**Background**

Builders of multi-head machines for plastic car trim, such as door panels and bumpers, need a compact ultrasonic plastic welding head that they can order from a catalogue. Each head advances, welds one spot for 0.2 to 2 s, holds it and withdraws. We are a small turning and milling shop.

**Goals**

- Work at 40 kHz from the machine's 400 W generator, with at least 35 µm peak to peak at the tip.
- Give 300 N nominal thrust at 0.5 MPa air and advance at up to 500 mm/s.
- Let a fitter set the stroke by hand from 20 to 45 mm, with the head in the machine.
- Reach the floor of a recess 16 mm across and 20 mm deep.
- Let the customer exchange the vibrating unit without soldering.
- Withdraw when the stop button cuts the machine's spring-return air valve.

**Constraints**

- At most 510 mm long, 130 mm wide in the direction of the mounting, and 2 kg.
- Mounting: one M10 bolt, parallel to the feed, 40 to 75 mm from the weld axis depending on the job.
- Air: 6 mm tubes. Supply may reach 1.0 MPa, and the head must bear the thrust that results. Return air is also passed on to the next head.
- Some users connect cooling air through a G1/8 fitting.
- Power: up to 1,000 V RMS through RG58 cable. No live metal may be reached through any opening, and the horn must be earthed.
- Indoors, behind the machine's guard.
- 400 heads a year. No dedicated press or moulding tools; our laser cuts no sheet thinner than 0.3 mm. One fitter assembles with hand tools.

---

**Thrust on one line**

I start with the force. At 0.5 MPa, 300 N needs 600 mm² of piston. A 25 mm bore gives 245 N even with no rod in the way, so it is out. A 32 mm bore with a 16 mm rod through both ends leaves π/4 × (32² − 16²) = 603 mm², or 302 N. At 1.0 MPa the same piston gives 603 N, and that is the load case for everything from piston to tip.

A motor and screw would need a drive that the machine doesn't offer, while air is already there. The cylinder is double acting, so the spring-return valve drives the head home when its current is cut. I buy it as a guided compact unit with a 50 mm stroke, two 5 mm guide rods and a moving plate. Making honed bores and seals for 400 heads makes no sense here.

Cylinder and converter could lie side by side to save length. Both are about 45 mm across, so their axes would be 45 mm apart, and 603 N would put 27 N m on the guides. In line, the weld force puts no moment on them. The in-line head comes to 459 mm. A booster between converter and horn would add a half wave, about 63 mm in aluminium, and make 522 mm. So there is no booster, and the horn must supply all the gain.

The bracket is milled from 20 mm 6061 flat bar. Its arm has a slot 55 × 10.5 mm, which lets the bolt's centre stand 35 to 80 mm from the axis. With the bolt at 75 mm, 603 N makes 45 N m. The slotted section, 23.5 × 20 mm, has a modulus of 1,567 mm³ and sees 29 MPa, which 6061-T6 carries easily, as its fatigue strength is about 97 MPa. A 12.7 mm bar would be strong enough, at 72 MPa, but not stiff enough: F·L²/(2EI) gives it about 0.006 rad at 603 N, or over 2 mm sideways at the tip, and the recess leaves 1 mm at each side. At 20 mm the same sum gives 0.0016 rad, or under 0.6 mm. Bracket and converter tube hold roughly 116 cm³ of metal. In steel they would add almost 0.6 kg and break the mass limit, so both are aluminium.

**A stop that a spanner can reach**

A stop between cylinder and moving plate would sit in a gap that closes to 8.5 mm, beside screw heads. The through rod lets me put it at the rear. A steel sleeve on the rod's M14 × 1.5 thread lands inside a stop tube, and a lock nut jams it. One turn is 1.5 mm, and the range is 18 to 50 mm, though above about 48 mm the lock nut no longer sits fully on the thread.

The moving parts weigh about 1.1 kg, so a stroke without work ends with ½ × 1.1 × 0.5² = 0.14 J. Steel on steel would send that blow through the thin mount of the converter. A 2 mm urethane washer softens it. It yields a little under load, so the stop is set under working pressure. The web behind the washer stands 18.7 mm from the flange. At 26 mm, with so thick a bracket, the lock nut would leave its full thread above about 41 mm of stroke, and the fitter needs 45. Two M6 × 30 screws pass through flange and bracket and hold 7 mm deep in the cylinder. The sleeve pushes the stop tube forward against its flange and the bracket, so neither the weld nor the two M6 screws carry the stop force.

The stop tube is turned S235, welded to a laser-cut flange and blackened. The sleeve is free-cutting steel, zinc plated.

**Holding something that shakes**

Two hard piezo rings, 25 × 10 × 5 mm, drive the stack. Their area is 412 mm², so 14.4 kN from an M8 class 12.9 bolt gives 35 MPa of squeeze and keeps the faces closed: at their rims 28 MPa or more stands against a swing of 19 MPa. Ahead of them is a titanium front mass, behind them a light 7075 rear mass. Titanium keeps its thread through repeated horn changes better than aluminium would. Both masses have flats, so no tightening torque passes through the ceramic.

The horn is 7075, 76 mm long, with a 45 mm barrel and a 14 mm tip. I estimate a gain of 4.5, which turns 9 µm at the converter into 40 µm. The tip is straight for 23 mm, which clears the recess.

Rubber rings would be the easy mount, but they let the horn move aside and break the earth path. A solid flange would pass the node's swelling into the housing. I use a 1 mm web at the node, a 0.8 mm skirt and a lip that the front ring clamps. The skirt flexes with the swelling and the lip stands still. At 603 N the web carries 603/(π × 28.4) = 6.8 N/mm. Over its 3 mm width, held at both edges, that bends it to about 61 MPa. The thin skirt flexes a little at the outer edge; if it held none of the bending, the web would see 122 MPa at the root. Titanium grade 2 yields at 275 MPa and bears about 170 MPa in fatigue.

The front ring's M40 × 1 thread, at 15 N m, clamps with about 15/(0.2 × 0.04) = 1,875 N, of which I count on 1.8 kN. It lands on the lip and leaves 0.2 mm to the tube's end, so the whole clamping force goes into the lip.

Weld force runs from tip to horn, front mass, web, skirt, lip, tube shoulder, tube and plate, then through rod and piston. The tube's rear end bears on the plate. The four M5 set screws, which point through the tube into the rear cap, only pull the converter back, and hold it when a stroke ends on the stop.

**A kilovolt in a ventilated tube**

The live electrode lies between the rings, with 5 mm of ceramic to earthed metal on each side and silicone over the outside. Foil would be thinner, but our laser starts at 0.3 mm, so the electrodes are 0.3 mm phosphor bronze. A PTFE sleeve keeps them off the bolt.

Cooling air enters a G1/8 port, passes the ceramic and leaves by 24 vents of 3.3 mm. The vents open onto the earthed skirt, 0.5 mm inside the bore, so a probe meets the skirt. Tube shoulder and socket flat stay free of anodising, and the horn is earthed through lip, tube and cable screen.

The RG58 cable ends in an SHV plug on the tube's side. Inside, a pigtail ends in a keyed two-pole plug, whose jack snaps into a phenolic holder. Short leads run from jack to electrodes. The socket's live solder cup, if bare, could be touched through an open cooling port, so heat-shrink sleeving covers it and 3 mm of its lead before the socket is fitted. Its 0.3 mm wall, at 20 kV/mm, stands 6 kV against a peak of 1,414 V. Once horn and front ring are off, the inner plug unlatched and the holder's set screw loosened, holder and transducer come out together from the front, with nothing to unsolder.

Air reaches the cylinder through bought street elbows and push-in fittings. The front port has a double outlet, which feeds return air to the next head.

**Building and servicing it**

Plate, guide rods and rear cap are joined first, because the cap's screws go in from behind. Then the plate goes on the rod, whose rear flats are still open to a spanner. Bracket, stop, sleeve and nut follow.

The transducer is stacked, bolted, soldered and coated on the bench. It follows the holder into the tube, and the ring closes it. The socket is fitted and its inner plug is pushed home through the open rear end. The converter slides onto the cap, and the horn is screwed on; air fittings, tubes and the cable's plug follow. To reach the inner plug later, the fitter loosens the four set screws and draws the converter off.

**Check against the brief**

- 40 kHz and 400 W: to be tested. Converter and horn are trimmed on an analyser. The nearest bending modes are estimated at 38 and 42 kHz, which is close. If either is excited, the horn's neck must be resized and the horn retuned.
- 35 µm at the tip: to be tested; the estimate is 40 µm.
- 300 N nominal at 0.5 MPa: met, 302 N before seal friction.
- 1.0 MPa: met for the bracket at 29 MPa and the web at 122 MPa or less; the cylinder, fittings and tubes are rated for it.
- 500 mm/s: to be tested with the machine's valve and tubes.
- Stroke 20 to 45 mm: met, 18 to 50 mm.
- Recess 16 × 20 mm: met in size, 14 × 23 mm. With the bolt at 75 mm and 603 N it isn't shown: under 0.6 mm of bend and an estimated 0.3 mm of play leave only about 0.1 mm of the 1 mm at each side for errors in squareness and alignment.
- Exchange without soldering: met.
- Withdrawal when the valve is cut: met while air is present.
- Length and width: met, 459 and 114.5 mm.
- Mass: to be weighed. Volumes and catalogue weights add up to about 1.85 kg.
- M10 bolt at 40 to 75 mm: met.
- 6 mm air tubes, return air passed on, G1/8 cooling port: met.
- Live parts out of reach, horn earthed: met by layout, even with the cooling port open. The solder cup lies under sleeving and the electrode under silicone. The connector's crimps sit 1.7 and 4 mm deep in nylon, in holes that leave 0.2 mm round the lead. Before release the open port must be probed, with the final inner connector in place. Every head gets an earth and insulation test.
- 1,000 V RMS: missed by the inner connector. It is rated 1,400 V, and the sine peaks at 1,414 V. Before release it must give way to one rated well above that peak at 40 kHz, which may need a larger window in the holder and, for its plug to pass, a larger hole behind the socket.
- 400 a year without dedicated tools: met; our own pieces are turned, milled or laser-cut, and moulded ones are bought.
- One fitter with hand tools: met; it takes only hand tools, such as spanners, keys, a screwdriver, crimping pliers, a soldering iron and a hot-air gun.

One weak spot stays open. Play in the rod's bearings lets the tip shake by an estimated 0.3 mm. The arm's bend adds to it, so the tip's shift is to be measured at 603 N. If shift and alignment errors together use up the 1 mm, the arm must be made wider or thicker before release. The bolt should stand as near the axis as the job allows. The new inner connector is not in the model yet: it still has the 1,400 V one with its present openings.

design.py (build123d, millimetres) builds the pieces and their assembly, and ends with product, the parts list, where each made piece names the folder of its shop programs. Its other words: bodies: what moves as one, the first standing still; joins: how the copies of a body hold; joints: a tree, each at 0 in the pose drawn; after: joints that move first; holds_by: the pair that keeps a setting, or hand, or load; flexible: thin and springy; stops: copies that meet at the end of a range; cables: drawn only; order: each copy with the way it comes from, and how far; show: about six seconds of the product at work; stands: false if it is held, hung or bolted down; mounted: what a wall, door or bench holds; comes_out: pulls right out; part_of: the larger machine; in_place: wound, tied or threaded where it sits; yearly: how many are made in a year; spec: the ratings, loads, sizes and flows of such a product; turn: leaves its place by turning; drives: what moves each axis; tools: tool points with their payload. Part 1 of 2:

FILE: design.py
"""Ultrasonic spot welding head: a guided air cylinder feeds a 40 kHz converter and its horn.

Every piece is drawn with z along the head's centreline, toward the horn, and y toward the air ports.
"""
import math

from build123d import *


# ---- Feed
STROKE = 50  # with the stop sleeve backed off
ADVANCE = 35  # the stroke as the stop is set; the head stands at its end
BORE = 32
ROD_D = 16
PRESSURE, PRESSURE_MAX = 0.5, 1.0  # MPa
PISTON_AREA = math.pi / 4 * (BORE**2 - ROD_D**2)

# ---- Threads: major diameter, pitch, tap drill
M2, M3, M5, M6 = (2, 0.4, 1.6), (3, 0.5, 2.5), (5, 0.8, 4.2), (6, 1, 5)
M8, M14_FINE, M40_FINE = (8, 1.25, 6.8), (14, 1.5, 12.5), (40, 1, 39)
PIPE = (9.73, 0.907, 8.8)  # G1/8 ports; the R1/8 fittings seal in them by their taper and sealant, and are drawn parallel
POINT = math.tan(math.radians(31))  # length of a drill's point for each mm of its radius
EDGE = 0.3  # broken edge
LEAD = 0.5  # lead-in chamfer

# ---- Guided air cylinder: bought greased and leak-tested, with its rods and plate; seals, bumpers and magnet are not drawn
BODY_W, BODY_L, BODY_CORNER = 45, 92.5, 2.5
RIB_W, RIB_TOP = 14.4, 27
SWITCH_D, SWITCH_MOUTH, SWITCH_OFF, SWITCH_DEEP = 4, 2.8, 10.6, 2.6  # two switch grooves in each face
DIE_R = 0.4
PITCH_SQUARE = 34  # M6 on a 34 mm square, as on 32 mm compact cylinders
GUIDES = [(s * PITCH_SQUARE / 2, s * PITCH_SQUARE / 2) for s in (1, -1)]
BOLTS = [(-x, y) for x, y in GUIDES]
GUIDE_HOLE = 6
BOLT_TAP = 12
SEAT_D, SEAT_L = 34, 10.2
CLIP_GROOVE_D, CLIP_GROOVE_W, CLIP_EDGE = 35.7, 1.6, 2.6  # DIN 472 34 x 1.5
CLIP_T, CLIP_LUG, CLIP_BACK, CLIP_HOLE, CLIP_GAP = 1.5, 5.4, 3.3, 2.5, 7
PORT_AT = 12.5
PORT_TAP, PORT_DRILL, PORT_WAY = 7, 8.5, 3
BUSH_D, BUSH_L = 8, 16
COLLAR_AT = CLIP_EDGE + CLIP_GROOVE_W  # its outer face, below the body's end
COLLAR_HUB_D, COLLAR_NOSE_L, END_ROOM = 22, 3.5, 15.5  # the hub carries the rod and ends the piston's travel
PISTON_L = BODY_L - 2 * END_ROOM - STROKE

# ---- The cylinder's rods
ROD_PLAY = 0.04  # of piston and rods in their bearings
ROD_L = 74
ROD_SCREW_L, ROD_TAP, ROD_DRILL = 16, 14.5, 18
REAR_ROD_L, REAR_ROD_PLAIN = 155, 100
REAR_RELIEF_D, REAR_RELIEF_W, REAR_LEAD_L = 11.8, 3, 1.5
REAR_FLATS, REAR_FLATS_AT, REAR_FLATS_L = 14, 88, 9  # they hold the whole through rod
GUIDE_D, GUIDE_L = 5, 150
GUIDE_SCREW_L, GUIDE_TAP, GUIDE_DRILL = 10, 7.5, 9.5

# ---- Bracket
BRACKET_T, BRACKET_W, BRACKET_SHOULDER, BRACKET_R = 20, 47, 25.5, 4  # thick against the arm's bend, which swings the tip
ARM_END, ARM_W = 91, 34
SLOT_AT, SLOT_L, SLOT_W = 57.5, 55, 10.5  # for the machine's M10 bolt
SLOT_Y = (ARM_W - BRACKET_W) / 2
BRACKET_BORE = 30
M6_CLEAR = 6.6

# ---- Stroke adjuster
FLANGE_T, FLANGE_R, FLANGE_HOLE = 3, 2, 30.2
STOP_D, STOP_L, STOP_EDGE = 34, 61.7, 0.8
FOOT_D, FOOT_R = 37, 9  # the tube flares into its weld on the flange
FOOT_L = math.sqrt(FOOT_R**2 - (FOOT_R - (FOOT_D - STOP_D) / 2) ** 2)
STOP_BORE, STOP_WEB_AT, STOP_WEB, STOP_WEB_BORE = 27, 18.7, 5, 18  # this web backs the buffer
BUFFER_D, BUFFER_BORE, BUFFER_T = 28, 18, 2  # the sleeve lands on it, short of the cylinder's own bumper
BUFFER_GROOVE_D = BUFFER_D + 0.2  # the buffer springs out into it, and stays when the sleeve lifts
STOP_SPIGOT_D, STOP_SPIGOT_L = BRACKET_BORE - 0.1, 6
SLEEVE_D, SLEEVE_L, SLEEVE_FLATS, SLEEVE_FLATS_L = 24, 40, 22, 12
SLEEVE_BORE, SLEEVE_BORE_L = 17, 22

# ---- The cylinder's plate, ordered with the recess and the two holes for the rear cap; the cap
PLATE_W, PLATE_T, PLATE_CUT, PLATE_CORNER = 43.4, 10, 17.7, 1
PLATE_FLOOR, M8_CLEAR, M8_HEAD_ROOM = 4, 9, 14.5
GUIDE_SEAT, M3_CLEAR, M3_HEAD_ROOM, M3_HEAD_DEEP = 3, 3.4, 6, 3.3
CAP_PILOT_D, CAP_PILOT_L, CAP_RECESS = 18, 1.3, 1.5
CAP_SCREW_R, CAP_SCREW_ANGLE = 13.5, 63
CAP_SCREWS = [(s * CAP_SCREW_R * math.cos(math.radians(CAP_SCREW_ANGLE)), s * CAP_SCREW_R * math.sin(math.radians(CAP_SCREW_ANGLE))) for s in (1, -1)]
CAP_L, CAP_PLAY = 13, 0.05
DIMPLE_D, DIMPLE_R = 5.5, 16.5

# ---- Converter housing; its +y is the socket's side
CLOCK = 33  # the socket stands this far left of the ports
TUBE_D, TUBE_L = 44.5, 113
TUBE_BORE, CHAMBER_D = 36, 37  # behind and ahead of the lead holder's step
SET_SCREWS, SET_SCREW_AT, SET_SCREW_L, SET_SCREW_TIP, SET_SCREW_MOUTH = 4, 6.3, 5, 3.8, 5.7  # sunk in the wall on 3 mm of thread: 2 N m at most
SOCKET_AT, SOCKET_FLAT, SOCKET_FLAT_L = 24, 20, 18
SOCKET_HOLE = 9
COOLING_AT = 50
VENTS, VENT_D, VENT_AT = 24, 3.3, 99.5
MOUNT_AT, TUBE_THREAD_L = 103, 7  # the bare shoulder that takes the weld force and earths the stack
RING_L, RING_BORE = 6.5, 22
RING_GAP = 0.2  # the ring lands on the stack's lip, not on the tube's end: 15 N m clamp it with 1.8 kN
RING_RELIEF_D, RING_RELIEF_W, RING_NOSE_L, RING_RECESS_D, RING_WALL = 38.6, 1.6, 1.7, 36, 3
RING_KEY_D, RING_KEY_R = 3, 14.5  # for a pin spanner

# ---- Transducer: a half wave at 40 kHz with its node at the web; z = 0 on the rings' seat
STACK_CLOCK = 18
NOSE_D, NOSE_FLATS, NOSE_FLATS_L = 20, 16, 14
FRONT_MASS_L, ROOT_D, ROOT_CONE_L = 38.4, 28.4, 6  # tuned for titanium grade 2; the root backs the whole seat
WEB_AT, WEB_T, WEB_R, SKIRT_D, SKIRT_BORE = 1, 1, 0.5, 36, 34.4  # the thin skirt takes up the node's swelling, and screens the pile from the vents
LIP_D, LIP_AT, LIP_T = M40_FINE[2] - 0.05, 8.9, 2.5  # rigid mount: the lip stands still, piloted in the tube and clamped by the ring
RING_SPIGOT_L = TUBE_L + RING_GAP - MOUNT_AT - LIP_T
PIEZOS, PIEZO_D, PIEZO_BORE, PIEZO_T = 2, 25, 10, 5
ELECTRODE_T = 0.3
TAB_W, TAB_EYE, TAB_EYE_R, TAB_ANGLES = 3, 1.4, 13.9, (-15, 15)  # return and live
LAYER = PIEZO_T + ELECTRODE_T
PILE_L = PIEZOS * LAYER
REAR_MASS_L, REAR_MASS_BORE, REAR_MASS_FLATS, REAR_MASS_FLATS_L = 10, 8.5, 22, 4  # held by its flats, so that no torque goes through the rings
FRONT_POCKET_L, REAR_POCKET_L = 5, 1.5  # they centre the sleeve, and the sleeve the rings
INSULATOR_D, INSULATOR_BORE, INSULATOR_L = PIEZO_BORE - 0.1, 8.1, FRONT_POCKET_L + PILE_L + REAR_POCKET_L - 0.5
PRELOAD_BOLT_L, PRELOAD_TAP = 40, 22  # class 12.9, drawn up to 14.4 kN: 35 MPa on the rings, 28 or more at their rims against a swing of 19
WASHER_D, WASHER_BORE, WASHER_T = 16, 8.4, 1.6
COAT_T, COAT_L, BED_D = 0.5, WEB_AT + PILE_L + 2, 5  # silicone seals the pile, and beds each tab and its lead
JOINT_STUD_L, JOINT_TAP, JOINT_DRILL = 20, 12, 14.5  # M8 horn joint of 40 kHz stacks
NOSE_TAP = 15  # the stud seats in the horn and runs free in the nose, so that the faces clamp

# ---- Lead holder and its keyed two-pole connector, which part the transducer from the socket
HOLDER_AT, HOLDER_T, HOLDER_PILOT_L, HOLDER_PLAY, HOLDER_AIR_D = 56, 6, 1, 0.2, 12  # cooling air passes through its middle
HOLDER_SCREW_ANGLE, HOLDER_SCREW_L, HOLDER_SCREW_TIP, HOLDER_DIMPLE_D, HOLDER_DIMPLE_R = 120, 5, 2.3, 3.2, 17.4
WINDOW_W, WINDOW_H, WINDOW_CORNER, WINDOW_R, WINDOW_PLAY = 10, 5.5, 1.5, 11.5, 0.2
JACK_FLANGE, JACK_FLANGE_T, JACK_SHROUD_L, JACK_FLOOR_T = 1, 1.2, 9, 2
JACK_ARM_T, JACK_SLIT, BARB, BARB_L, BARB_ROOM = 0.7, 0.8, 0.5, 1.5, 0.2
JACK_GRIP = HOLDER_PILOT_L + HOLDER_T + BARB_ROOM
LEAD_PLUG_W, LEAD_PLUG_H, LEAD_PLUG_L, LEAD_PLUG_KEY, LEAD_PLUG_PLAY = 7, 3, 11, 0.8, 0.1  # it passes through the socket's hole
LATCH_W, LATCH_AT, TONGUE_W = 2, 5.5, 3.6  # the jack's tongue springs over the plug's latch, and is lifted to free it
POLE_PITCH, POLE_PIN_D, POLE_PIN_OUT, POLE_D, POLE_L = 3.5, 1, 4.5, 1.6, 7
POLES = [(side * POLE_PITCH / 2, 0) for side in (1, -1)]  # return and live
LEAD_BOW_R = 15.5  # the leads keep clear of the rear mass

# ---- Horn: a half wave at 40 kHz, gain 4.5; the stack's nearest bending modes lie at 38 and 42 kHz
HORN_L, HORN_CLOCK = 76, -18
NECK_D, NECK_L, BARREL_D, BARREL_AT, BARREL_END, BARREL_EDGE = 25, 10, 45, 19, 36.5, 1.5
TIP_D, BLEND_R, NECK_R = 14, 15, 1.5
BLEND_END = BARREL_END + BARREL_EDGE + math.sqrt(BLEND_R**2 - (BLEND_R - (BARREL_D - TIP_D) / 2 + BARREL_EDGE) ** 2)
TIP_BORE, TIP_BORE_L = 9, 12  # its depth tunes the horn
TIP_NOTCHES, TIP_NOTCH_W, TIP_NOTCH_DEEP = 6, 3, 0.8  # the pattern of the weld face
SPANNER_HOLES, SPANNER_D, SPANNER_AT, SPANNER_DEEP = 3, 4, 5, 2.5

# ---- SHV socket (17.5 mm flange, holes on a 12.7 mm square) and plug
SHV_FLANGE, SHV_FLANGE_T, SHV_HOLES, SHV_HOLE_D = 17.5, 2, 12.7, 2.4
SHV_BASE_D, SHV_BASE_L, SHV_D, SHV_L, SHV_MOUTH = 10.8, 7, 9.6, 20, 8.2
SHV_LUG_D, SHV_LUG_AT, SHV_LUG_SPAN = 1.9, 17.5, 11.2
SHV_BOSS_D, SHV_BOSS_L, SHV_CORE_D, SHV_CORE_AT, SHV_CORE_END = 8.8, 3, 6.5, -5, 8
SHV_PIN_D, SHV_CUP_AT, SHV_PIN_END, SHV_TAG_W, SHV_TAG_END = 1.3, -8, 15, 2, -7
CUP_SLEEVE_T, CUP_SLEEVE_L = 0.3, 6  # heat-shrink on the live solder cup and 3 mm of its lead, drawn as a plain tube
PLUG_AT, PLUG_TURN = 13, 70
PLUG_STEPS = [(14, 3.2), (13.2, 10.5), (14.5, 14.5), (9.2, 28.5), (6.4, 45)]  # diameter, end: rim, waist, grip, body, ferrule
PLUG_CORE_AT, PLUG_CORE_END, PLUG_CONTACT_D, PLUG_CONTACT_AT = -4.5, 27, 2.6, -2
COAX_D, COAX_STUB, LEAD_D = 5, 10, 1.2
BLANK_FLATS, BLANK_HEAD, BLANK_THREAD_L, BLANK_AT = 11, 5.8, 7, 25.4  # the plug in the cooling port

# ---- Air fittings
ELBOW_W, ELBOW_BACK, ELBOW_FACE, ELBOW_R = 13.4, 6, 8.5, 5
ELBOW_FOOT, ELBOW_AXIS, ELBOW_TOP = 2.5, 10.8, 17.5
ELBOW_WAY = 5.5
FITTING_THREAD_L, FITTING_GAP = 8, 3
AIR_TUBE_D, AIR_TUBE_BORE, AIR_TUBE_IN = 6, 4, 12
RELEASE_D, RELEASE_T, RELEASE_SHANK, RELEASE_L = 12, 1.5, 8, 8
JAW_D, JAW_BARB_D, JAW_L, JAW_SLIT = 5.8, 8.8, 1.5, 0.6  # the collet bites on the tube and hooks into the body
SINGLE_HEX, SINGLE_HEX_H, SINGLE_D, SINGLE_AXIS = 11, 4, 11.5, 16.5
SINGLE_MOUTH_D, SINGLE_MOUTH_AT, SINGLE_MOUTH_END, SINGLE_REACH, SINGLE_DIP = 12.6, 6.5, 16.5, 18.5, 14
TWIN_HEX, TWIN_HEX_H, TWIN_STEM_D, TWIN_CAP_D, TWIN_CAP_T = 14, 4.5, 8, 12, 1.4
BANJO_D, BANJO_L, BANJO_NECK_D, BANJO_MOUTH_D, BANJO_MOUTH_AT, BANJO_MOUTH_END, BANJO_REACH = 13.4, 14.6, 10, 13.6, 10, 22.5, 25.5
BANJO_DIPS = (17, -12)  # the inner outlet leans down, the outer one up
STUB_REAR, STUB_INNER, STUB_OUTER = 1.5, 6.5, 19  # tube that stands out of each collar

# ---- Labels, without their lettering: place along the tube, width, angle of wrap, corner radius
LABEL_T = 0.2
NAMEPLATE, PORT_LABEL, PROBE_TAG = (23.3, 26.5, 120, 3), (62.5, 13, 96, 1.5), (-44.2, 20, 125, 1)
PROBE_TAG_CLOCK = -7

# ---- Stations along the centreline, from the cylinder's front face
PISTON_Z = -BODY_L + END_ROOM + ADVANCE
ROD_Z = PISTON_Z + PISTON_L
PLATE_Z = ROD_Z + ROD_L
TUBE_Z = PLATE_Z + PLATE_T
STACK_Z = TUBE_Z + MOUNT_AT - LIP_AT
HORN_Z = STACK_Z + FRONT_MASS_L
BRACKET_Z = -BODY_L - BRACKET_T
FLANGE_Z = BRACKET_Z - FLANGE_T
BUFFER_Z = FLANGE_Z - STOP_WEB_AT - BUFFER_T
SLEEVE_Z = BUFFER_Z - SLEEVE_L

UP = (Align.CENTER, Align.CENTER, Align.MIN)
DOWN = (Align.CENTER, Align.CENTER, Align.MAX)
CUT = Mode.SUBTRACT


def half_section(*points):
    """Half of a turned piece's section, from (diameter, z) corners."""
    with BuildSketch(Plane.XZ, mode=Mode.PRIVATE) as half:
        Polygon(*[(d / 2, z) for d, z in points], align=None)
    return half.sketch


def facing(origin, outward, across=None):
    """A place on a face, with z pointing out of the metal."""
    return Plane(origin, x_dir=across, z_dir=outward).location


def radial(angle, radius, z):
    """A place on a round face, the angle counted from +y; x lies along the centreline."""
    return Rot(0, 0, angle) * facing((0, radius, z), (0, 1, 0), (0, 0, 1))


def underside(x, y, z):
    return facing((x, y, z), (0, 0, -1), (1, 0, 0))


def drilled_hole(d, depth):
    """A blind hole that ends in the drill's point, at the current places."""
    Cylinder(d / 2, depth, align=DOWN, mode=CUT)
    with Locations((0, 0, -depth)):
        Cone(0, d / 2, d / 2 * POINT, align=DOWN, mode=CUT)


def tapped_hole(thread, length, drilled):
    """A blind tapped hole at the current places."""
    Cylinder(thread[0] / 2, length, align=DOWN, mode=CUT)
    drilled_hole(thread[2], drilled)


def ring_groove(bore, outside, z, width):
    """The section of a groove, to be revolved out of a piece."""
    return half_section((bore, z), (outside, z), (outside, z + width), (bore, z + width))


def spanner_flats(across, z, length):
    """Two flats that face +y and -y."""
    with Locations(*[(0, side * across, z) for side in (1, -1)]):
        Box(2 * across, across, length, align=UP, mode=CUT)


def rims(part):
    """The edges of a turned piece's two end faces."""
    ends = part.faces().filter_by(Plane.XY).group_by(Axis.Z)
    return [edge for face in (*ends[0], *ends[-1]) for edge in face.edges()]


# ======== Cylinder

def body_section():
    """The extruded section, with its port rib, switch grooves and corner holes."""
    with BuildSketch(mode=Mode.PRIVATE) as section:
        Rectangle(BODY_W, BODY_W)
        chamfer(section.vertices(), BODY_CORNER)
        Rectangle(RIB_W, RIB_TOP, align=(Align.CENTER, Align.MIN))
        with PolarLocations(BODY_W / 2 - SWITCH_DEEP, 4):
            with Locations((0, SWITCH_OFF), (0, -SWITCH_OFF)):
                Circle(SWITCH_D / 2, mode=CUT)
                Rectangle(SWITCH_D, SWITCH_MOUTH, align=(Align.MIN, Align.CENTER), mode=CUT)
        corners = [v for v in section.vertices() if max(abs(v.X), abs(v.Y)) > BODY_W / 2 - DIE_R]
        fillet(corners, DIE_R)
        Circle(BORE / 2, mode=CUT)
        with Locations(*GUIDES):
            Circle(GUIDE_HOLE / 2, mode=CUT)
        with Locations(*BOLTS):
            Circle(M6[2] / 2, mode=CUT)
    return section.sketch


def make_cylinder_body():
    with BuildPart() as body:
        extrude(body_section(), BODY_L)
        for end, inward in ((0, 1), (BODY_L, -1)):
            seat = [(0, 0), (SEAT_D + 2 * LEAD, 0), (SEAT_D, LEAD), (SEAT_D, CLIP_EDGE), (CLIP_GROOVE_D, CLIP_EDGE), (CLIP_GROOVE_D, COLLAR_AT),
                    (SEAT_D, COLLAR_AT), (SEAT_D, SEAT_L), (0, SEAT_L)]
            revolve(half_section(*[(d, end + inward * deep) for d, deep in seat]), Axis.Z, mode=CUT)
        with Locations(*[underside(x, y, 0) for x, y in BOLTS], *[Pos(x, y, BODY_L) for x, y in BOLTS]):
            Cylinder(M6[0] / 2, BOLT_TAP, align=DOWN, mode=CUT)
        with Locations(*[(x, y, BODY_L) for x, y in GUIDES]):
            Cylinder(BUSH_D / 2, BUSH_L, align=DOWN, mode=CUT)
            Cone(BUSH_D / 2, BUSH_D / 2 + EDGE, EDGE, align=DOWN, mode=CUT)
        with Locations(radial(0, RIB_TOP, PORT_AT), radial(0, RIB_TOP, BODY_L - PORT_AT)):
            Cylinder(PIPE[0] / 2, PORT_TAP, align=DOWN, mode=CUT)
            Cylinder(PIPE[2] / 2, PORT_DRILL, align=DOWN, mode=CUT)
            Cylinder(PORT_WAY / 2, RIB_TOP, align=DOWN, mode=CUT)
    return body.part


def make_collar():
    with BuildPart() as collar:
        Cylinder(SEAT_D / 2, SEAT_L - COLLAR_AT, align=UP)
        with Locations((0, 0, -COLLAR_NOSE_L)):
            Cylinder(COLLAR_HUB_D / 2, COLLAR_NOSE_L + END_ROOM - COLLAR_AT, align=UP)
        chamfer(rims(collar.part), LEAD)
        Hole(ROD_D / 2)
    return collar.part


def make_piston_rod():
    with BuildPart() as rod:
        Cylinder((ROD_D - ROD_PLAY) / 2, ROD_L, align=UP)
        chamfer(rod.edges().group_by(Axis.Z)[-1], LEAD)
        Cylinder((BORE - ROD_PLAY) / 2, PISTON_L, align=DOWN)  # the piston
        with Locations((0, 0, ROD_L)):
            tapped_hole(M8, ROD_TAP, ROD_DRILL)
    return rod.part


def make_rear_rod():
    rod_d, start = ROD_D - ROD_PLAY, M14_FINE[1] * 2 / 3
    with BuildPart() as rod:
        revolve(half_section(
            (0, -REAR_ROD_L), (M14_FINE[0] - 2 * start, -REAR_ROD_L), (M14_FINE[0], start - REAR_ROD_L), (M14_FINE[0], -REAR_ROD_PLAIN),
            (rod_d - 2 * LEAD, -REAR_ROD_PLAIN), (rod_d, REAR_LEAD_L - REAR_ROD_PLAIN), (rod_d, 0), (0, 0)), Axis.Z)
        revolve(ring_groove(REAR_RELIEF_D, ROD_D, -REAR_ROD_PLAIN - REAR_RELIEF_W, REAR_RELIEF_W), Axis.Z, mode=CUT)
        spanner_flats(REAR_FLATS, -REAR_FLATS_AT - REAR_FLATS_L, REAR_FLATS_L)
    return rod.part


def make_guide_rod():
    with BuildPart() as rod:
        Cylinder((GUIDE_D - ROD_PLAY) / 2, GUIDE_L, align=DOWN)
        chamfer(rims(rod.part), EDGE)
        tapped_hole(M3, GUIDE_TAP, GUIDE_DRILL)
    return rod.part


def plate_outline():
    """A square less the two corners that lie before the cylinder's bolt holes."""
    with BuildSketch(mode=Mode.PRIVATE) as outline:
        Rectangle(PLATE_W, PLATE_W)
        chamfer([v for v in outline.vertices() if v.X * v.Y > 0], PLATE_CORNER)
        chamfer([v for v in outline.vertices() if v.X * v.Y < 0], PLATE_CUT)
    return outline.sketch


def make_moving_plate():
    with BuildPart() as plate:
        extrude(plate_outline(), PLATE_T)
        with Locations((0, 0, PLATE_T)):
            CounterBoreHole(M8_CLEAR / 2, M8_HEAD_ROOM / 2, PLATE_T - PLATE_FLOOR)
            Cylinder(CAP_PILOT_D / 2, CAP_RECESS, align=DOWN, mode=CUT)
            Cone(CAP_PILOT_D / 2, CAP_PILOT_D / 2 + EDGE, EDGE, align=DOWN, mode=CUT)
            with Locations(*GUIDES):
                CounterBoreHole(M3_CLEAR / 2, M3_HEAD_ROOM / 2, M3_HEAD_DEEP)
            with Locations(*CAP_SCREWS):
                Hole(M6_CLEAR / 2)
        with Locations(*[underside(x, y, 0) for x, y in GUIDES]):
            Cylinder(GUIDE_D / 2, GUIDE_SEAT, align=DOWN, mode=CUT)
            Cone(GUIDE_D / 2, GUIDE_D / 2 + EDGE, EDGE, align=DOWN, mode=CUT)
    return plate.part


# ======== Bracket and stroke adjuster

def bracket_outline():
    half = BRACKET_W / 2
    with BuildSketch(mode=Mode.PRIVATE) as outline:
        Polygon((half, -half), (half, half), (-BRACKET_SHOULDER, half), (-BRACKET_SHOULDER, ARM_W - half), (-ARM_END, ARM_W - half), (-ARM_END, -half), align=None)
        fillet(outline.vertices(), BRACKET_R)
    return outline.sketch


def make_bracket():
    with BuildPart() as bracket:
        extrude(bracket_outline(), BRACKET_T)
        with BuildSketch():
            with Locations((-SLOT_AT, SLOT_Y)):
                SlotOverall(SLOT_L, SLOT_W)
        extrude(amount=BRACKET_T, mode=CUT)
        with Locations(underside(0, 0, 0)):
            CounterSinkHole(BRACKET_BORE / 2, BRACKET_BORE / 2 + EDGE, counter_sink_angle=90)
        with Locations(*GUIDES, *BOLTS):
            Hole(M6_CLEAR / 2)
    return bracket.part


def make_stop_flange():
    with BuildPart() as flange:
        with BuildSketch():
            RectangleRounded(BRACKET_W, BRACKET_W, FLANGE_R)
            Circle(FLANGE_HOLE / 2, mode=CUT)
            with Locations(*GUIDES, *BOLTS):
                Circle(M6_CLEAR / 2, mode=CUT)
        extrude(amount=FLANGE_T)
    return flange.part


def make_stop_tube():
    web = -STOP_WEB_AT
    with BuildPart() as tube:
        revolve(half_section(
            (STOP_BORE + 2 * LEAD, -STOP_L), (STOP_D - 2 * STOP_EDGE, -STOP_L), (STOP_D, STOP_EDGE - STOP_L), (STOP_D, -FOOT_L), (FOOT_D, -FOOT_L),
            (FOOT_D, 0), (STOP_SPIGOT_D, 0), (STOP_SPIGOT_D, STOP_SPIGOT_L - LEAD), (STOP_SPIGOT_D - 2 * LEAD, STOP_SPIGOT_L), (STOP_BORE, STOP_SPIGOT_L),
            (STOP_BORE, web + STOP_WEB), (STOP_WEB_BORE, web + STOP_WEB), (STOP_WEB_BORE, web), (STOP_BORE, web), (STOP_BORE, LEAD - STOP_L)), Axis.Z)
        with Locations((0, 0, -FOOT_L)):
            Torus(STOP_D / 2 + FOOT_R, FOOT_R, mode=CUT)  # the blend at the foot
        revolve(ring_groove(STOP_WEB_BORE, BUFFER_GROOVE_D, web - BUFFER_T, BUFFER_T), Axis.Z, mode=CUT)
    return tube.part


def make_stop_sleeve():
    with BuildPart() as sleeve:
        Cylinder(SLEEVE_D / 2, SLEEVE_L, align=UP)
        chamfer(rims(sleeve.part), LEAD)
        Hole(M14_FINE[0] / 2)
        with Locations((0, 0, SLEEVE_L)):
            drilled_hole(SLEEVE_BORE, SLEEVE_BORE_L)
        spanner_flats(SLEEVE_FLATS, 0, SLEEVE_FLATS_L)
    return sleeve.part


# ======== Converter

SET_SCREW_ANGLES = [k * 360 / SET_SCREWS for k in range(SET_SCREWS)]
HOLDER_SCREW_AT = HOLDER_AT + HOLDER_T / 2
ELECTRODE_PLACES = [Pos(0, 0, -k * LAYER - ELECTRODE_T) * Rot(0, 0, angle) for k, angle in enumerate(TAB_ANGLES)]  # on the seat, and between the rings


def make_rear_cap():
    cap_d, pilot_d = TUBE_BORE - CAP_PLAY, CAP_PILOT_D - CAP_PLAY
    with BuildPart() as cap:
        revolve(half_section(
            (M8_HEAD_ROOM, -CAP_PILOT_L), (pilot_d - 2 * EDGE, -CAP_PILOT_L), (pilot_d, EDGE - CAP_PILOT_L), (pilot_d, 0), (cap_d - 2 * EDGE, 0), (cap_d, EDGE),
            (cap_d, CAP_L - LEAD), (cap_d - 2 * LEAD, CAP_L), (M8_HEAD_ROOM, CAP_L)), Axis.Z)
        with Locations(*CAP_SCREWS):
            Hole(M6[0] / 2)
        with Locations(*[radial(CLOCK + angle, TUBE_BORE / 2, SET_SCREW_AT) for angle in SET_SCREW_ANGLES]):
            drilled_hole(DIMPLE_D, TUBE_BORE / 2 - DIMPLE_R)
    return cap.part


def make_converter_tube():
    outside, wall = TUBE_D / 2, TUBE_D / 2 - TUBE_BORE / 2
    with BuildPart() as tube:
        revolve(half_section(
            (TUBE_BORE + 2 * LEAD, 0), (TUBE_D - 2 * EDGE, 0), (TUBE_D, EDGE), (TUBE_D, TUBE_L), (M40_FINE[0], TUBE_L), (M40_FINE[0], TUBE_L - TUBE_THREAD_L),
            (M40_FINE[2], TUBE_L - TUBE_THREAD_L), (M40_FINE[2], MOUNT_AT), (CHAMBER_D, MOUNT_AT), (CHAMBER_D, HOLDER_AT), (TUBE_BORE, HOLDER_AT), (TUBE_BORE, LEAD)), Axis.Z)
        with Locations(radial(0, SOCKET_FLAT, SOCKET_AT)):
            Box(SOCKET_FLAT_L, TUBE_D, wall, align=UP, mode=CUT)
            Cylinder(SOCKET_HOLE / 2, 2 * wall, align=DOWN, mode=CUT)
            with GridLocations(SHV_HOLES, SHV_HOLES, 2, 2):
                Cylinder(M2[0] / 2, 2 * wall, align=DOWN, mode=CUT)
        with Locations(radial(0, outside, COOLING_AT)):
            Cylinder(PIPE[0] / 2, 2 * wall, align=DOWN, mode=CUT)
        with Locations(*[radial(angle, outside, SET_SCREW_AT) for angle in SET_SCREW_ANGLES]):
            CounterSinkHole(M5[0] / 2, SET_SCREW_MOUTH / 2, 2 * wall, 90)
        with Locations(*[radial(k * 360 / VENTS, outside, VENT_AT) for k in range(VENTS)]):
            Cylinder(VENT_D / 2, 1.5 * wall, align=DOWN, mode=CUT)
        with Locations(radial(HOLDER_SCREW_ANGLE, outside, HOLDER_SCREW_AT)):
            Cylinder(M3[0] / 2, wall, align=DOWN, mode=CUT)
    return tube.part


def make_front_ring():
    start, run = RING_NOSE_L - RING_SPIGOT_L, (M40_FINE[0] - RING_RELIEF_D) / 2
    with BuildPart() as ring:
        revolve(half_section(
            (RING_RECESS_D, -RING_SPIGOT_L), (RING_RELIEF_D - 2 * EDGE, -RING_SPIGOT_L), (RING_RELIEF_D, EDGE - RING_SPIGOT_L), (RING_RELIEF_D, start - run),
            (M40_FINE[0], start), (M40_FINE[0], 0), (TUBE_D, 0), (TUBE_D, RING_L - EDGE), (TUBE_D - 2 * EDGE, RING_L), (RING_BORE, RING_L),
            (RING_BORE, RING_L - RING_WALL), (RING_RECESS_D, RING_L - RING_WALL)), Axis.Z)
        revolve(ring_groove(RING_RELIEF_D, TUBE_D, -RING_RELIEF_W, RING_RELIEF_W), Axis.Z, mode=CUT)
        with Locations((RING_KEY_R, 0), (-RING_KEY_R, 0)):
            Hole(RING_KEY_D / 2)
    return ring.part


def make_front_mass():
    web_face, lip_face = WEB_AT + WEB_T, LIP_AT + LIP_T
    with BuildPart() as mass:
        revolve(half_section(
            (0, 0), (PIEZO_D, 0), (PIEZO_D, WEB_AT), (SKIRT_D, WEB_AT), (SKIRT_D, LIP_AT), (LIP_D - 2 * EDGE, LIP_AT), (LIP_D, LIP_AT + EDGE), (LIP_D, lip_face - EDGE),
            (LIP_D - 2 * EDGE, lip_face), (ROOT_D, lip_face), (NOSE_D, lip_face + ROOT_CONE_L), (NOSE_D, FRONT_MASS_L - EDGE), (NOSE_D - 2 * EDGE, FRONT_MASS_L),
            (0, FRONT_MASS_L)), Axis.Z)
        revolve(ring_groove(ROOT_D, SKIRT_BORE, web_face, lip_face - web_face), Axis.Z, mode=CUT)  # frees the skirt from the root
        fillet(mass.edges().filter_by_position(Axis.Z, web_face - EDGE, web_face + EDGE), WEB_R)
        spanner_flats(NOSE_FLATS, FRONT_MASS_L - NOSE_FLATS_L, NOSE_FLATS_L)
        with Locations((0, 0, FRONT_MASS_L)):
            CounterBoreHole(M8[2] / 2, M8[0] / 2, NOSE_TAP)
        with Locations(underside(0, 0, 0)):
            CounterBoreHole(M8[0] / 2, PIEZO_BORE / 2, FRONT_POCKET_L, PRELOAD_TAP)
    return mass.part


def plain_ring(outside, bore, length, edge=0):
    with BuildPart() as ring:
        Cylinder(outside / 2, length, align=UP)
        Hole(bore / 2)
        if edge:
            chamfer(rims(ring.part), edge)
    return ring.part


def make_rear_mass():
    with BuildPart() as mass:
        Cylinder(PIEZO_D / 2, REAR_MASS_L, align=DOWN)
        chamfer(mass.edges().group_by(Axis.Z)[0], EDGE)
        CounterBoreHole(REAR_MASS_BORE / 2, PIEZO_BORE / 2, REAR_POCKET_L)
        spanner_flats(REAR_MASS_FLATS, -REAR_MASS_L, REAR_MASS_FLATS_L)
    return mass.part


def make_insulating_sleeve():
    with BuildPart() as sleeve:
        Cylinder(INSULATOR_D / 2, INSULATOR_L, align=DOWN)
        chamfer(rims(sleeve.part), EDGE)
        Hole(INSULATOR_BORE / 2)
    return sleeve.part


def make_electrode():
    with BuildPart() as electrode:
        with BuildSketch():
            Circle(PIEZO_D / 2)
            Rectangle(TAB_W, TAB_EYE_R, align=(Align.CENTER, Align.MIN))
            with Locations((0, TAB_EYE_R)):
                Circle(TAB_W / 2)
                Circle(TAB_EYE / 2, mode=CUT)
            Circle(PIEZO_BORE / 2, mode=CUT)
        extrude(amount=ELECTRODE_T)
    return electrode.part


def window_outline(play=0):
    with BuildSketch(mode=Mode.PRIVATE) as outline:
        RectangleRounded(WINDOW_W - play, WINDOW_H - play, WINDOW_CORNER)
    return outline.sketch


def make_lead_holder():
    holder_d, pilot_d = CHAMBER_D - HOLDER_PLAY, TUBE_BORE - HOLDER_PLAY
    with BuildPart() as holder:
        revolve(half_section(
            (HOLDER_AIR_D, -HOLDER_PILOT_L), (pilot_d - 2 * LEAD, -HOLDER_PILOT_L), (pilot_d, LEAD - HOLDER_PILOT_L), (pilot_d, 0), (holder_d, 0),
            (holder_d, HOLDER_T - EDGE), (holder_d - 2 * EDGE, HOLDER_T), (HOLDER_AIR_D, HOLDER_T)), Axis.Z)
        extrude(Pos(0, -WINDOW_R) * window_outline(), HOLDER_T, both=True, mode=CUT)
        with Locations(radial(HOLDER_SCREW_ANGLE, CHAMBER_D / 2, HOLDER_T / 2)):
            drilled_hole(HOLDER_DIMPLE_D, CHAMBER_D / 2 - HOLDER_DIMPLE_R)
    return holder.part


def make_horn():
    neck, barrel, tip = NECK_D / 2, BARREL_D / 2, TIP_D / 2
    with BuildPart() as horn:
        with BuildSketch(Plane.XZ) as half:
            with BuildLine():
                back = Polyline((tip, BLEND_END), (tip, HORN_L - LEAD), (tip - LEAD, HORN_L), (0, HORN_L), (0, 0), (neck - LEAD, 0), (neck, LEAD), (neck, NECK_L),
                                (barrel, BARREL_AT), (barrel, BARREL_END), (barrel - BARREL_EDGE, BARREL_END + BARREL_EDGE))
                RadiusArc(back @ 1, back @ 0, BLEND_R)
            make_face()
            fillet(half.vertices().sort_by_distance((neck, NECK_L))[0], NECK_R)
        revolve(axis=Axis.Z)
        with Locations(underside(0, 0, 0)):
            tapped_hole(M8, JOINT_TAP, JOINT_DRILL)
        with Locations(*[radial(k * 360 / SPANNER_HOLES, neck, SPANNER_AT) for k in range(SPANNER_HOLES)]):
            drilled_hole(SPANNER_D, SPANNER_DEEP)
        with Locations((0, 0, HORN_L)):
            drilled_hole(TIP_BORE, TIP_BORE_L)
            with PolarLocations(0, TIP_NOTCHES // 2, angular_range=180):
                Box(2 * TIP_D, TIP_NOTCH_W, TIP_NOTCH_DEEP, align=DOWN, mode=CUT)
    return horn.part


# ======== Bought parts

def make_pile_coat():
    with BuildPart() as coat:
        with BuildSketch(Plane.XY.offset(WEB_AT)):
            Circle(PIEZO_D / 2 + COAT_T)
            with Locations(*[Rot(0, 0, angle) * Pos(0, TAB_EYE_R) for angle in TAB_ANGLES]):
                Circle(BED_D / 2)
            Circle(PIEZO_D / 2, mode=CUT)
        extrude(amount=-COAT_L)
        for place in ELECTRODE_PLACES:
            add(place * make_electrode(), mode=CUT)
            with Locations(place * Pos(0, TAB_EYE_R, ELECTRODE_T)):
                Cylinder(TAB_EYE / 2, COAT_L, align=DOWN, mode=CUT)  # the lead lies here
    return coat.part


def keyed_outline(play=0):
    """The lead plug's section: two corners are cut, so that it goes in one way only."""
    with BuildSketch(mode=Mode.PRIVATE) as outline:
        Rectangle(LEAD_PLUG_W + play, LEAD_PLUG_H + play)
        chamfer(outline.vertices().group_by(Axis.Y)[-1], LEAD_PLUG_KEY)
    return outline.sketch


def barb_section(at, z):
    """A barb that stands out from x = at, with its catch at z and its ramp beyond."""
    with BuildSketch(Plane.XZ, mode=Mode.PRIVATE) as section:
        Polygon((at, z), (at + BARB, z), (at, z + BARB_L), align=None)
    return section.sketch


def make_lead_jack():
    side, grip = (WINDOW_W - WINDOW_PLAY) / 2, JACK_GRIP
    with BuildPart() as jack:
        extrude(Pos(0, 0, -JACK_SHROUD_L) * window_outline(WINDOW_PLAY), JACK_SHROUD_L + grip + BARB_L)
        Box(WINDOW_W + 2 * JACK_FLANGE, WINDOW_H + 2 * JACK_FLANGE, JACK_FLANGE_T, align=DOWN)
        for turn in (0, 180):
            extrude(Rot(0, 0, turn) * barb_section(side, grip), LATCH_W / 2, both=True)
        with GridLocations(2 * (side - JACK_ARM_T) - JACK_SLIT, 0, 2, 1):
            Box(JACK_SLIT, WINDOW_H, grip + BARB_L, align=UP, mode=CUT)  # frees the two arms
        extrude(Pos(0, 0, -JACK_FLOOR_T) * keyed_outline(LEAD_PLUG_PLAY), -JACK_SHROUD_L, mode=CUT)
        with Locations((0, -WINDOW_H / 2, -JACK_FLOOR_T)):
            with GridLocations(TONGUE_W + JACK_SLIT, 0, 2, 1):
                Box(JACK_SLIT, WINDOW_H, JACK_SHROUD_L, align=DOWN, mode=CUT)  # frees the tongue
            with Locations((0, 0, BARB_L - LATCH_AT)):
                Box(LATCH_W + LEAD_PLUG_PLAY, WINDOW_H, BARB_L + BARB_ROOM, align=DOWN, mode=CUT)  # the plug's latch falls in here
        with Locations(*[(x, y, grip + BARB_L) for x, y in POLES]):
            CounterBoreHole(POLE_PIN_D / 2, POLE_D / 2, grip + BARB_L)
    return jack.part


def make_jack_pin():
    with BuildPart() as pin:
        Cylinder(POLE_PIN_D / 2, JACK_FLOOR_T + POLE_PIN_OUT, align=DOWN)
        Cylinder(POLE_D / 2, POLE_L, align=UP)  # crimp barrel
    return pin.part


def make_lead_plug():
    with BuildPart() as plug:
        extrude(keyed_outline(), -LEAD_PLUG_L)
        extrude(Rot(0, 0, -90) * barb_section(LEAD_PLUG_H / 2, -LATCH_AT), LATCH_W / 2, both=True)
        with Locations(*POLES):
            Hole(POLE_D / 2)
    return plug.part


def make_plug_sleeve():
    with BuildPart() as sleeve:
        Cylinder(POLE_D / 2, POLE_L, align=DOWN)
        Hole(POLE_PIN_D / 2, POLE_PIN_OUT + LEAD)
    return sleeve.part


def make_circlip():
    outer = CLIP_GROOVE_D / 2
    reach, across = outer - CLIP_LUG + CLIP_HOLE, CLIP_GAP / 2 + CLIP_HOLE
    turn = math.asin(across / reach)
    with BuildPart() as clip:
        with BuildSketch() as flat:
            Circle(outer + CLIP_BACK)
            with Locations((0, -0.2 * CLIP_BACK)):
                Circle(outer - 0.8 * CLIP_BACK, mode=CUT)
            with Locations(Rot(0, 0, math.degrees(turn)) * Pos(-CLIP_GAP / 4, -outer)):
                Rectangle(2 * CLIP_HOLE + CLIP_GAP / 2, 2 * CLIP_LUG)
            mirror(about=Plane.YZ)
            Circle(outer, mode=Mode.INTERSECT)
            Rectangle(CLIP_GAP, 2 * outer, align=(Align.CENTER, Align.MAX), mode=CUT)
            fillet(flat.vertices(), 0.2 * CLIP_BACK)
            with Locations(*[(side * across, -reach * math.cos(turn)) for side in (1, -1)]):
                Circle(CLIP_HOLE / 2, mode=CUT)
        extrude(amount=CLIP_T)
    return clip.part


def hexagon(flats):
    with BuildSketch(mode=Mode.PRIVATE) as outline:
        RegularPolygon(flats / 2, 6, major_radius=False)
    return outline.sketch


def crowned_hexagon(flats, height):
    """The hexagon of a nut or fitting, chamfered at 30 degrees, standing on z = 0."""
    drop = 0.06 * flats
    with BuildPart(mode=Mode.PRIVATE) as head:
        extrude(hexagon(flats), height)
        revolve(half_section((0, 0), (0.98 * flats, 0), (1.2 * flats, drop), (1.2 * flats, height - drop), (0.98 * flats, height), (0, height)), Axis.Z, mode=Mode.INTERSECT)
    return head.part


def shank(thread, length):
    """The section of a threaded shank that hangs from z = 0."""
    d, start = thread[0], min(0.6, 0.12 * thread[0])
    return half_section((0, 0), (d, 0), (d, start - length), (d - 2 * start, -length), (0, -length))


def cap_screw(thread, length, head_d, key):
    with BuildPart() as screw:
        Cylinder(head_d / 2, thread[0], align=UP)
        chamfer(screw.edges().group_by(Axis.Z)[-1], thread[0] / 12)
        revolve(shank(thread, length), Axis.Z)
        extrude(Pos(0, 0, thread[0]) * hexagon(key), -0.55 * thread[0], mode=CUT)
    return screw.part


def domed_head(d, rim, height, crown):
    with BuildSketch(Plane.XZ, mode=Mode.PRIVATE) as head:
        with BuildLine():
            sides = Polyline((crown / 2, height), (0, height), (0, 0), (d / 2, 0), (d / 2, rim))
            SagittaArc(sides @ 0, sides @ 1, d / 28)
        make_face()
    return head.sketch


def button_screw(thread, length, head_d, head_h, key):
    with BuildPart() as screw:
        revolve(domed_head(head_d, 0.15 * head_h, head_h, 1.2 * key), Axis.Z)
        revolve(shank(thread, length), Axis.Z)
        extrude(Pos(0, 0, head_h) * hexagon(key), -0.6 * head_h, mode=CUT)
    return screw.part


def pan_screw(thread, length, head_d, head_h):
    with BuildPart() as screw:
        revolve(domed_head(head_d, 0.45 * head_h, head_h, 0.6 * head_d), Axis.Z)
        revolve(shank(thread, length), Axis.Z)
        with Locations((0, 0, head_h)):
            with PolarLocations(0, 2, angular_range=180):
                Box(head_d / 2, head_d / 8, 0.6 * head_h, align=DOWN, mode=CUT)
    return screw.part


def set_screw(thread, length, key):
    with BuildPart() as screw:
        revolve(shank(thread, length), Axis.Z)
        extrude(hexagon(key), -0.39 * length, mode=CUT)
    return screw.part


def thin_nut(thread, flats, height):
    with BuildPart() as nut:
        add(crowned_hexagon(flats, height))
        Hole(thread[0] / 2)
    return nut.part


def make_socket_body():
    with BuildPart() as body:
        with BuildSketch():
            RectangleRounded(SHV_FLANGE, SHV_FLANGE, LEAD)
            with GridLocations(SHV_HOLES, SHV_HOLES, 2, 2):
                Circle(SHV_HOLE_D / 2, mode=CUT)
        extrude(amount=SHV_FLANGE_T)
        revolve(half_section((0, -SHV_BOSS_L), (SHV_BOSS_D, -SHV_BOSS_L), (SHV_BOSS_D, 0), (SHV_BASE_D, 0), (SHV_BASE_D, SHV_BASE_L),
                             (SHV_D, SHV_BASE_L + LEAD), (SHV_D, SHV_L), (0, SHV_L)), Axis.Z)
        with Locations(radial(0, 0, SHV_LUG_AT)):
            Cylinder(SHV_LUG_D / 2, SHV_LUG_SPAN)  # bayonet lugs
        with Locations((0, -(SHV_BOSS_D + SHV_CORE_D) / 4, SHV_TAG_END)):
            Box(SHV_TAG_W, LEAD, -SHV_TAG_END, align=UP)  # solder tag for the return
        with Locations((0, 0, SHV_L)):
            CounterBoreHole(SHV_CORE_D / 2, SHV_MOUTH / 2, SHV_L - SHV_CORE_END)
    return body.part


def make_socket_contact():
    with BuildPart() as contact:
        Cylinder(SHV_PIN_D / 2, SHV_PIN_END - SHV_CUP_AT, align=UP)
        Cylinder(SHV_PIN_D / 2 + LEAD, SHV_CORE_AT - SHV_CUP_AT, align=UP)  # solder cup
    return contact.part


def make_plug_shell():
    outline, start = [], 0
    for d, end in PLUG_STEPS:
        outline += [(d - 2 * EDGE, start), (d, start + EDGE), (d, end - EDGE), (d - 2 * EDGE, end)]
        start = end
    track, way = SHV_LUG_AT - PLUG_AT, SHV_LUG_D + 0.1
    with BuildPart() as shell:
        revolve(half_section((0, 0), *outline, (0, start)), Axis.Z)
        Cylinder(SHV_D / 2 + 0.05, SHV_L - PLUG_AT, align=UP, mode=CUT)
        Cylinder(SHV_CORE_D / 2, PLUG_CORE_END, align=UP, mode=CUT)
        Hole(COAX_D / 2 + 0.05)
        with Locations(Rot(0, 0, -PLUG_TURN)):
            Box(way, SHV_LUG_SPAN + 0.4, track + way / 2, align=UP, mode=CUT)  # the lugs go in here
        for side in (0, 180):
            revolve(Rot(0, 0, side + 78 - PLUG_TURN) * ring_groove(SHV_D / 2, 2 * SHV_D, track - way / 2, way), Axis.Z, PLUG_TURN + 24, mode=CUT)  # and turn in here
    return shell.part


def make_plug_contact():
    with BuildPart() as contact:
        Cylinder(PLUG_CONTACT_D / 2, PLUG_CORE_END - PLUG_CONTACT_AT, align=UP)
        Cylinder(SHV_PIN_D / 2, SHV_PIN_END - PLUG_AT - PLUG_CONTACT_AT + LEAD, align=UP, mode=CUT)
    return contact.part


def make_cooling_plug():
    with BuildPart() as plug:
        add(crowned_hexagon(BLANK_FLATS, BLANK_HEAD))
        revolve(shank(PIPE, BLANK_THREAD_L), Axis.Z)
    return plug.part


def make_street_elbow():
    with BuildPart() as elbow:
        with BuildSketch(Plane.XY.offset(ELBOW_FOOT)) as plan:
            with Locations((-ELBOW_BACK, 0)):
                Rectangle(ELBOW_BACK + ELBOW_FACE, ELBOW_W, align=(Align.MIN, Align.CENTER))
            fillet(plan.vertices().group_by(Axis.X)[0], ELBOW_R)
        extrude(amount=ELBOW_TOP - ELBOW_FOOT)
        chamfer(elbow.faces().sort_by(Axis.Z)[-1].edges(), EDGE)
        revolve(Pos(0, 0, ELBOW_FOOT) * shank(PIPE, FITTING_THREAD_L), Axis.Z)
        with Locations((0, 0, ELBOW_AXIS)):
            Cylinder(ELBOW_WAY / 2, ELBOW_TOP, align=DOWN, mode=CUT)
        with Locations(facing((ELBOW_FACE, 0, ELBOW_AXIS), (1, 0, 0))):
            tapped_hole(PIPE, PORT_TAP, ELBOW_FACE + 1)
    return elbow.part


def tube_socket():
    """The bores of a push-in outlet, below its collar's end at the current place: tube seat, room for the collet and its barb."""
    Cylinder(AIR_TUBE_D / 2, AIR_TUBE_IN, align=DOWN, mode=CUT)
    Cylinder(RELEASE_SHANK / 2, RELEASE_L, align=DOWN, mode=CUT)
    with Locations((0, 0, JAW_L - RELEASE_L)):
        Cylinder(JAW_BARB_D / 2, JAW_L + 1, align=DOWN, mode=CUT)


def make_elbow_stud():
    with BuildPart() as stud:
        add(crowned_hexagon(SINGLE_HEX, SINGLE_HEX_H))
        revolve(shank(PIPE, FITTING_THREAD_L), Axis.Z)
        Cylinder(TWIN_STEM_D / 2, 2 * SINGLE_HEX_H, align=UP)
        Hole(AIR_TUBE_BORE / 2)
    return stud.part


def make_elbow_body():
    outlet = facing((0, 0, SINGLE_AXIS), (1, 0, 0), (0, 1, 0))
    with BuildPart() as body:
        with BuildLine() as path:
            FilletPolyline((0, 0, SINGLE_HEX_H), (0, 0, SINGLE_AXIS), (SINGLE_MOUTH_END - 1, 0, SINGLE_AXIS), radius=SINGLE_D / 2 + EDGE)
        with BuildSketch(Plane.XY.offset(SINGLE_HEX_H)):
            Circle(SINGLE_D / 2)
        sweep(path=path.line)
        add(outlet * Pos(0, 0, SINGLE_MOUTH_AT) * plain_ring(SINGLE_MOUTH_D, AIR_TUBE_BORE, SINGLE_MOUTH_END - SINGLE_MOUTH_AT, LEAD))
        Cylinder(TWIN_STEM_D / 2, 2 * SINGLE_HEX_H, align=UP, mode=CUT)
        with BuildSketch(Plane.XY.offset(SINGLE_HEX_H)):
            Circle(AIR_TUBE_BORE / 2)
        sweep(path=path.line, mode=CUT)
        with Locations(outlet * Pos(0, 0, SINGLE_REACH)):
            tube_socket()
    return body.part

def make_twin_stem():
    top = TWIN_HEX_H + 2 * BANJO_L
    with BuildPart() as stem:
        add(crowned_hexagon(TWIN_HEX, TWIN_HEX_H))
        revolve(shank(PIPE, FITTING_THREAD_L), Axis.Z)
        revolve(half_section((0, 0), (TWIN_STEM_D, 0), (TWIN_STEM_D, top), (TWIN_CAP_D, top), (TWIN_CAP_D, top + TWIN_CAP_T - LEAD),
                             (TWIN_CAP_D - 2 * LEAD, top + TWIN_CAP_T), (0, top + TWIN_CAP_T)), Axis.Z)
        with Locations(underside(0, 0, -FITTING_THREAD_L)):
            drilled_hole(ELBOW_WAY, FITTING_THREAD_L + top - BANJO_L / 4)
        with Locations(*[radial(0, 0, TWIN_HEX_H + (k + 0.5) * BANJO_L) for k in range(2)]):
            Cylinder(AIR_TUBE_BORE / 2, 2 * TWIN_STEM_D, mode=CUT)
    return stem.part


def make_banjo():
    outlet = facing((0, 0, BANJO_L / 2), (1, 0, 0), (0, 1, 0))
    with BuildPart() as banjo:
        Cylinder(BANJO_D / 2, BANJO_L, align=UP)
        chamfer(rims(banjo.part), EDGE)
        with Locations(outlet):
            Cylinder(BANJO_NECK_D / 2, BANJO_MOUTH_AT + 1, align=UP)
        add(outlet * Pos(0, 0, BANJO_MOUTH_AT) * plain_ring(BANJO_MOUTH_D, AIR_TUBE_BORE, BANJO_MOUTH_END - BANJO_MOUTH_AT, LEAD))
        Hole(TWIN_STEM_D / 2)
        with Locations((0, 0, BANJO_L / 2)):
            Cylinder(BANJO_D / 2 - 1.3, BANJO_L / 2, mode=CUT)  # gallery round the stem
        with Locations(outlet):
            Cylinder(AIR_TUBE_BORE / 2, BANJO_REACH, align=UP, mode=CUT)
        with Locations(outlet * Pos(0, 0, BANJO_REACH)):
            tube_socket()
    return banjo.part


def make_release_collar():
    with BuildPart() as collar:
        Cylinder(RELEASE_D / 2, RELEASE_T, align=DOWN)
        fillet(collar.edges().filter_by(GeomType.CIRCLE), LEAD)
        Cylinder(RELEASE_SHANK / 2, RELEASE_L, align=DOWN)
        with Locations((0, 0, -RELEASE_L)):
            Cone(RELEASE_SHANK / 2, JAW_BARB_D / 2, JAW_L, align=UP)
        CounterBoreHole(JAW_D / 2, AIR_TUBE_D / 2, RELEASE_L - JAW_L)
        with Locations((0, 0, -RELEASE_L)):
            with PolarLocations(0, 2, angular_range=180):
                Box(RELEASE_D, JAW_SLIT, RELEASE_L / 2, align=UP, mode=CUT)
    return collar.part


def air_tube(stub):
    return plain_ring(AIR_TUBE_D, AIR_TUBE_BORE, AIR_TUBE_IN + stub)


def label(on_d, width, wrap, corner):
    """A film stuck on a round face, about +y."""
    with BuildPart() as film:
        with BuildSketch(Plane.ZX):
            RectangleRounded(width, on_d * math.sin(math.radians(wrap / 2)), corner)
        extrude(amount=on_d)
        revolve(ring_groove(on_d, on_d + 2 * LABEL_T, -width, 2 * width), Axis.Z, mode=Mode.INTERSECT)
    return film.part



HEAD = facing((0, 0, BRACKET_W / 2), (0, -1, 0), (1, 0, 0))
FLIP = Rot(0, 180, 0)
FRONT_COLLAR = HEAD * Pos(0, 0, -COLLAR_AT) * FLIP
REAR_COLLAR = HEAD * Pos(0, 0, COLLAR_AT - BODY_L)
COLLARS = (FRONT_COLLAR, REAR_COLLAR)
PISTON = HEAD * Pos(0, 0, PISTON_Z)
PLATE = HEAD * Pos(0, 0, PLATE_Z)
TUBE = HEAD * Pos(0, 0, TUBE_Z) * Rot(0, 0, CLOCK)
STACK = HEAD * Pos(0, 0, STACK_Z) * Rot(0, 0, STACK_CLOCK)
PILE = STACK * Rot(0, 0, CLOCK + 180 - STACK_CLOCK)  # the tabs lie opposite the socket
ELECTRODES = [PILE * place for place in ELECTRODE_PLACES]
WASHER = STACK * underside(0, 0, -PILE_L - REAR_MASS_L)
SET_SCREW_TOP = DIMPLE_R - (DIMPLE_D - SET_SCREW_TIP) / 2 * POINT + SET_SCREW_L
SET_SCREW_PLACES = [TUBE * radial(angle, SET_SCREW_TOP, SET_SCREW_AT) for angle in SET_SCREW_ANGLES]
HOLDER_SCREW_TOP = HOLDER_DIMPLE_R - (HOLDER_DIMPLE_D - HOLDER_SCREW_TIP) / 2 * POINT + HOLDER_SCREW_L
HOLDER_SCREW = TUBE * radial(HOLDER_SCREW_ANGLE, HOLDER_SCREW_TOP, HOLDER_SCREW_AT)
JACK = TUBE * Pos(0, -WINDOW_R, HOLDER_AT - HOLDER_PILOT_L) * Rot(0, 0, 180)
LEAD_PLUG = JACK * Pos(0, 0, -JACK_FLOOR_T)
SOCKET = TUBE * radial(0, SOCKET_FLAT, SOCKET_AT)
PLUG = SOCKET * Pos(0, 0, PLUG_AT)
ELBOWS = [HEAD * facing((0, RIB_TOP, z), (0, 1, 0), (-1, 0, 0)) for z in (-PORT_AT, PORT_AT - BODY_L)]
TWIN, SINGLE = [elbow * facing((ELBOW_FACE + FITTING_GAP, 0, ELBOW_AXIS), (1, 0, 0), (0, -1, 0)) for elbow in ELBOWS]
BANJOS = [TWIN * Pos(0, 0, TWIN_HEX_H + k * BANJO_L) * Rot(0, 0, dip) for k, dip in enumerate(BANJO_DIPS)]
SWIVEL = SINGLE * Rot(0, 0, SINGLE_DIP)
INNER_MOUTH, OUTER_MOUTH = [banjo * facing((BANJO_REACH, 0, BANJO_L / 2), (1, 0, 0), (0, 1, 0)) for banjo in BANJOS]
REAR_MOUTH = SWIVEL * facing((SINGLE_REACH, 0, SINGLE_AXIS), (1, 0, 0), (0, 1, 0))

if __name__ == "__main__":
    collar, circlip = make_collar(), make_circlip()
    guide_rod, guide_bush = make_guide_rod(), plain_ring(BUSH_D, GUIDE_D, BUSH_L, EDGE)
    guide_screw, body_screw = cap_screw(M3, GUIDE_SCREW_L, 5.5, 2.5), cap_screw(M6, 30, 10, 5)
    plate_screw, tube_screw, socket_screw = cap_screw(M6, 20, 10, 5), set_screw(M5, SET_SCREW_L, 2.5), pan_screw(M2, 5, 4, 1.6)
    piezo, electrode = plain_ring(PIEZO_D, PIEZO_BORE, PIEZO_T), make_electrode()
    jack_pin, plug_sleeve = make_jack_pin(), make_plug_sleeve()
    street_elbow, banjo, release_collar = make_street_elbow(), make_banjo(), make_release_collar()
    assembly = Compound(children=[
        HEAD * Pos(0, 0, -BODY_L) * make_cylinder_body(),  # Cylinder body-1
        *[HEAD * Pos(x, y, -BUSH_L) * guide_bush for x, y in GUIDES],  # Guide bush
        *[place * collar for place in COLLARS],  # Collar
        *[place * Pos(0, 0, -CLIP_T) * circlip for place in COLLARS],  # Circlip
        HEAD * Pos(0, 0, BRACKET_Z) * make_bracket(),  # Bracket-1
        HEAD * Pos(0, 0, FLANGE_Z) * make_stop_flange(),  # Stop flange-1
        HEAD * Pos(0, 0, FLANGE_Z) * make_stop_tube(),  # Stop tube-1
        HEAD * Pos(0, 0, BUFFER_Z) * plain_ring(BUFFER_D, BUFFER_BORE, BUFFER_T),  # Stop buffer-1
        *[HEAD * underside(x, y, FLANGE_Z) * body_screw for x, y in BOLTS],  # Body screw
        HEAD * Pos(0, 0, FLANGE_Z + PROBE_TAG[0]) * Rot(0, 0, PROBE_TAG_CLOCK) * label(STOP_D, *PROBE_TAG[1:]),  # Probe tag-1
        *[place * street_elbow for place in ELBOWS],  # Street elbow
        SINGLE * make_elbow_stud(),  # Elbow stud-1
        SWIVEL * make_elbow_body(),  # Elbow body-1
        REAR_MOUTH * release_collar,  # Elbow collar-1
        TWIN * make_twin_stem(),  # Twin stem-1
        BANJOS[0] * banjo,  # Inner banjo-1
        BANJOS[1] * banjo,  # Outer banjo-1
        *[place * release_collar for place in (INNER_MOUTH, OUTER_MOUTH)],  # Twin collar
        REAR_MOUTH * Pos(0, 0, -AIR_TUBE_IN) * air_tube(STUB_REAR),  # Advance tube-1
        INNER_MOUTH * Pos(0, 0, -AIR_TUBE_IN) * air_tube(STUB_INNER),  # Branch tube-1
        OUTER_MOUTH * Pos(0, 0, -AIR_TUBE_IN) * air_tube(STUB_OUTER),  # Return tube-1
        HEAD * Pos(0, 0, ROD_Z) * make_piston_rod(),  # Piston rod-1
        PISTON * make_rear_rod(),  # Rear rod-1
        HEAD * Pos(0, 0, SLEEVE_Z) * Rot(0, 0, 120) * make_stop_sleeve(),  # Stop sleeve-1
        HEAD * underside(0, 0, SLEEVE_Z) * Rot(0, 0, 30) * thin_nut(M14_FINE, 21, 7),  # Lock nut-1
        PLATE * make_moving_plate(),  # Moving plate-1
        PLATE * Pos(0, 0, PLATE_FLOOR) * button_screw(M8, ROD_SCREW_L, 14, 4.4, 5),  # Rod screw-1
        *[PLATE * Pos(x, y, GUIDE_SEAT) * guide_rod for x, y in GUIDES],  # Guide rod
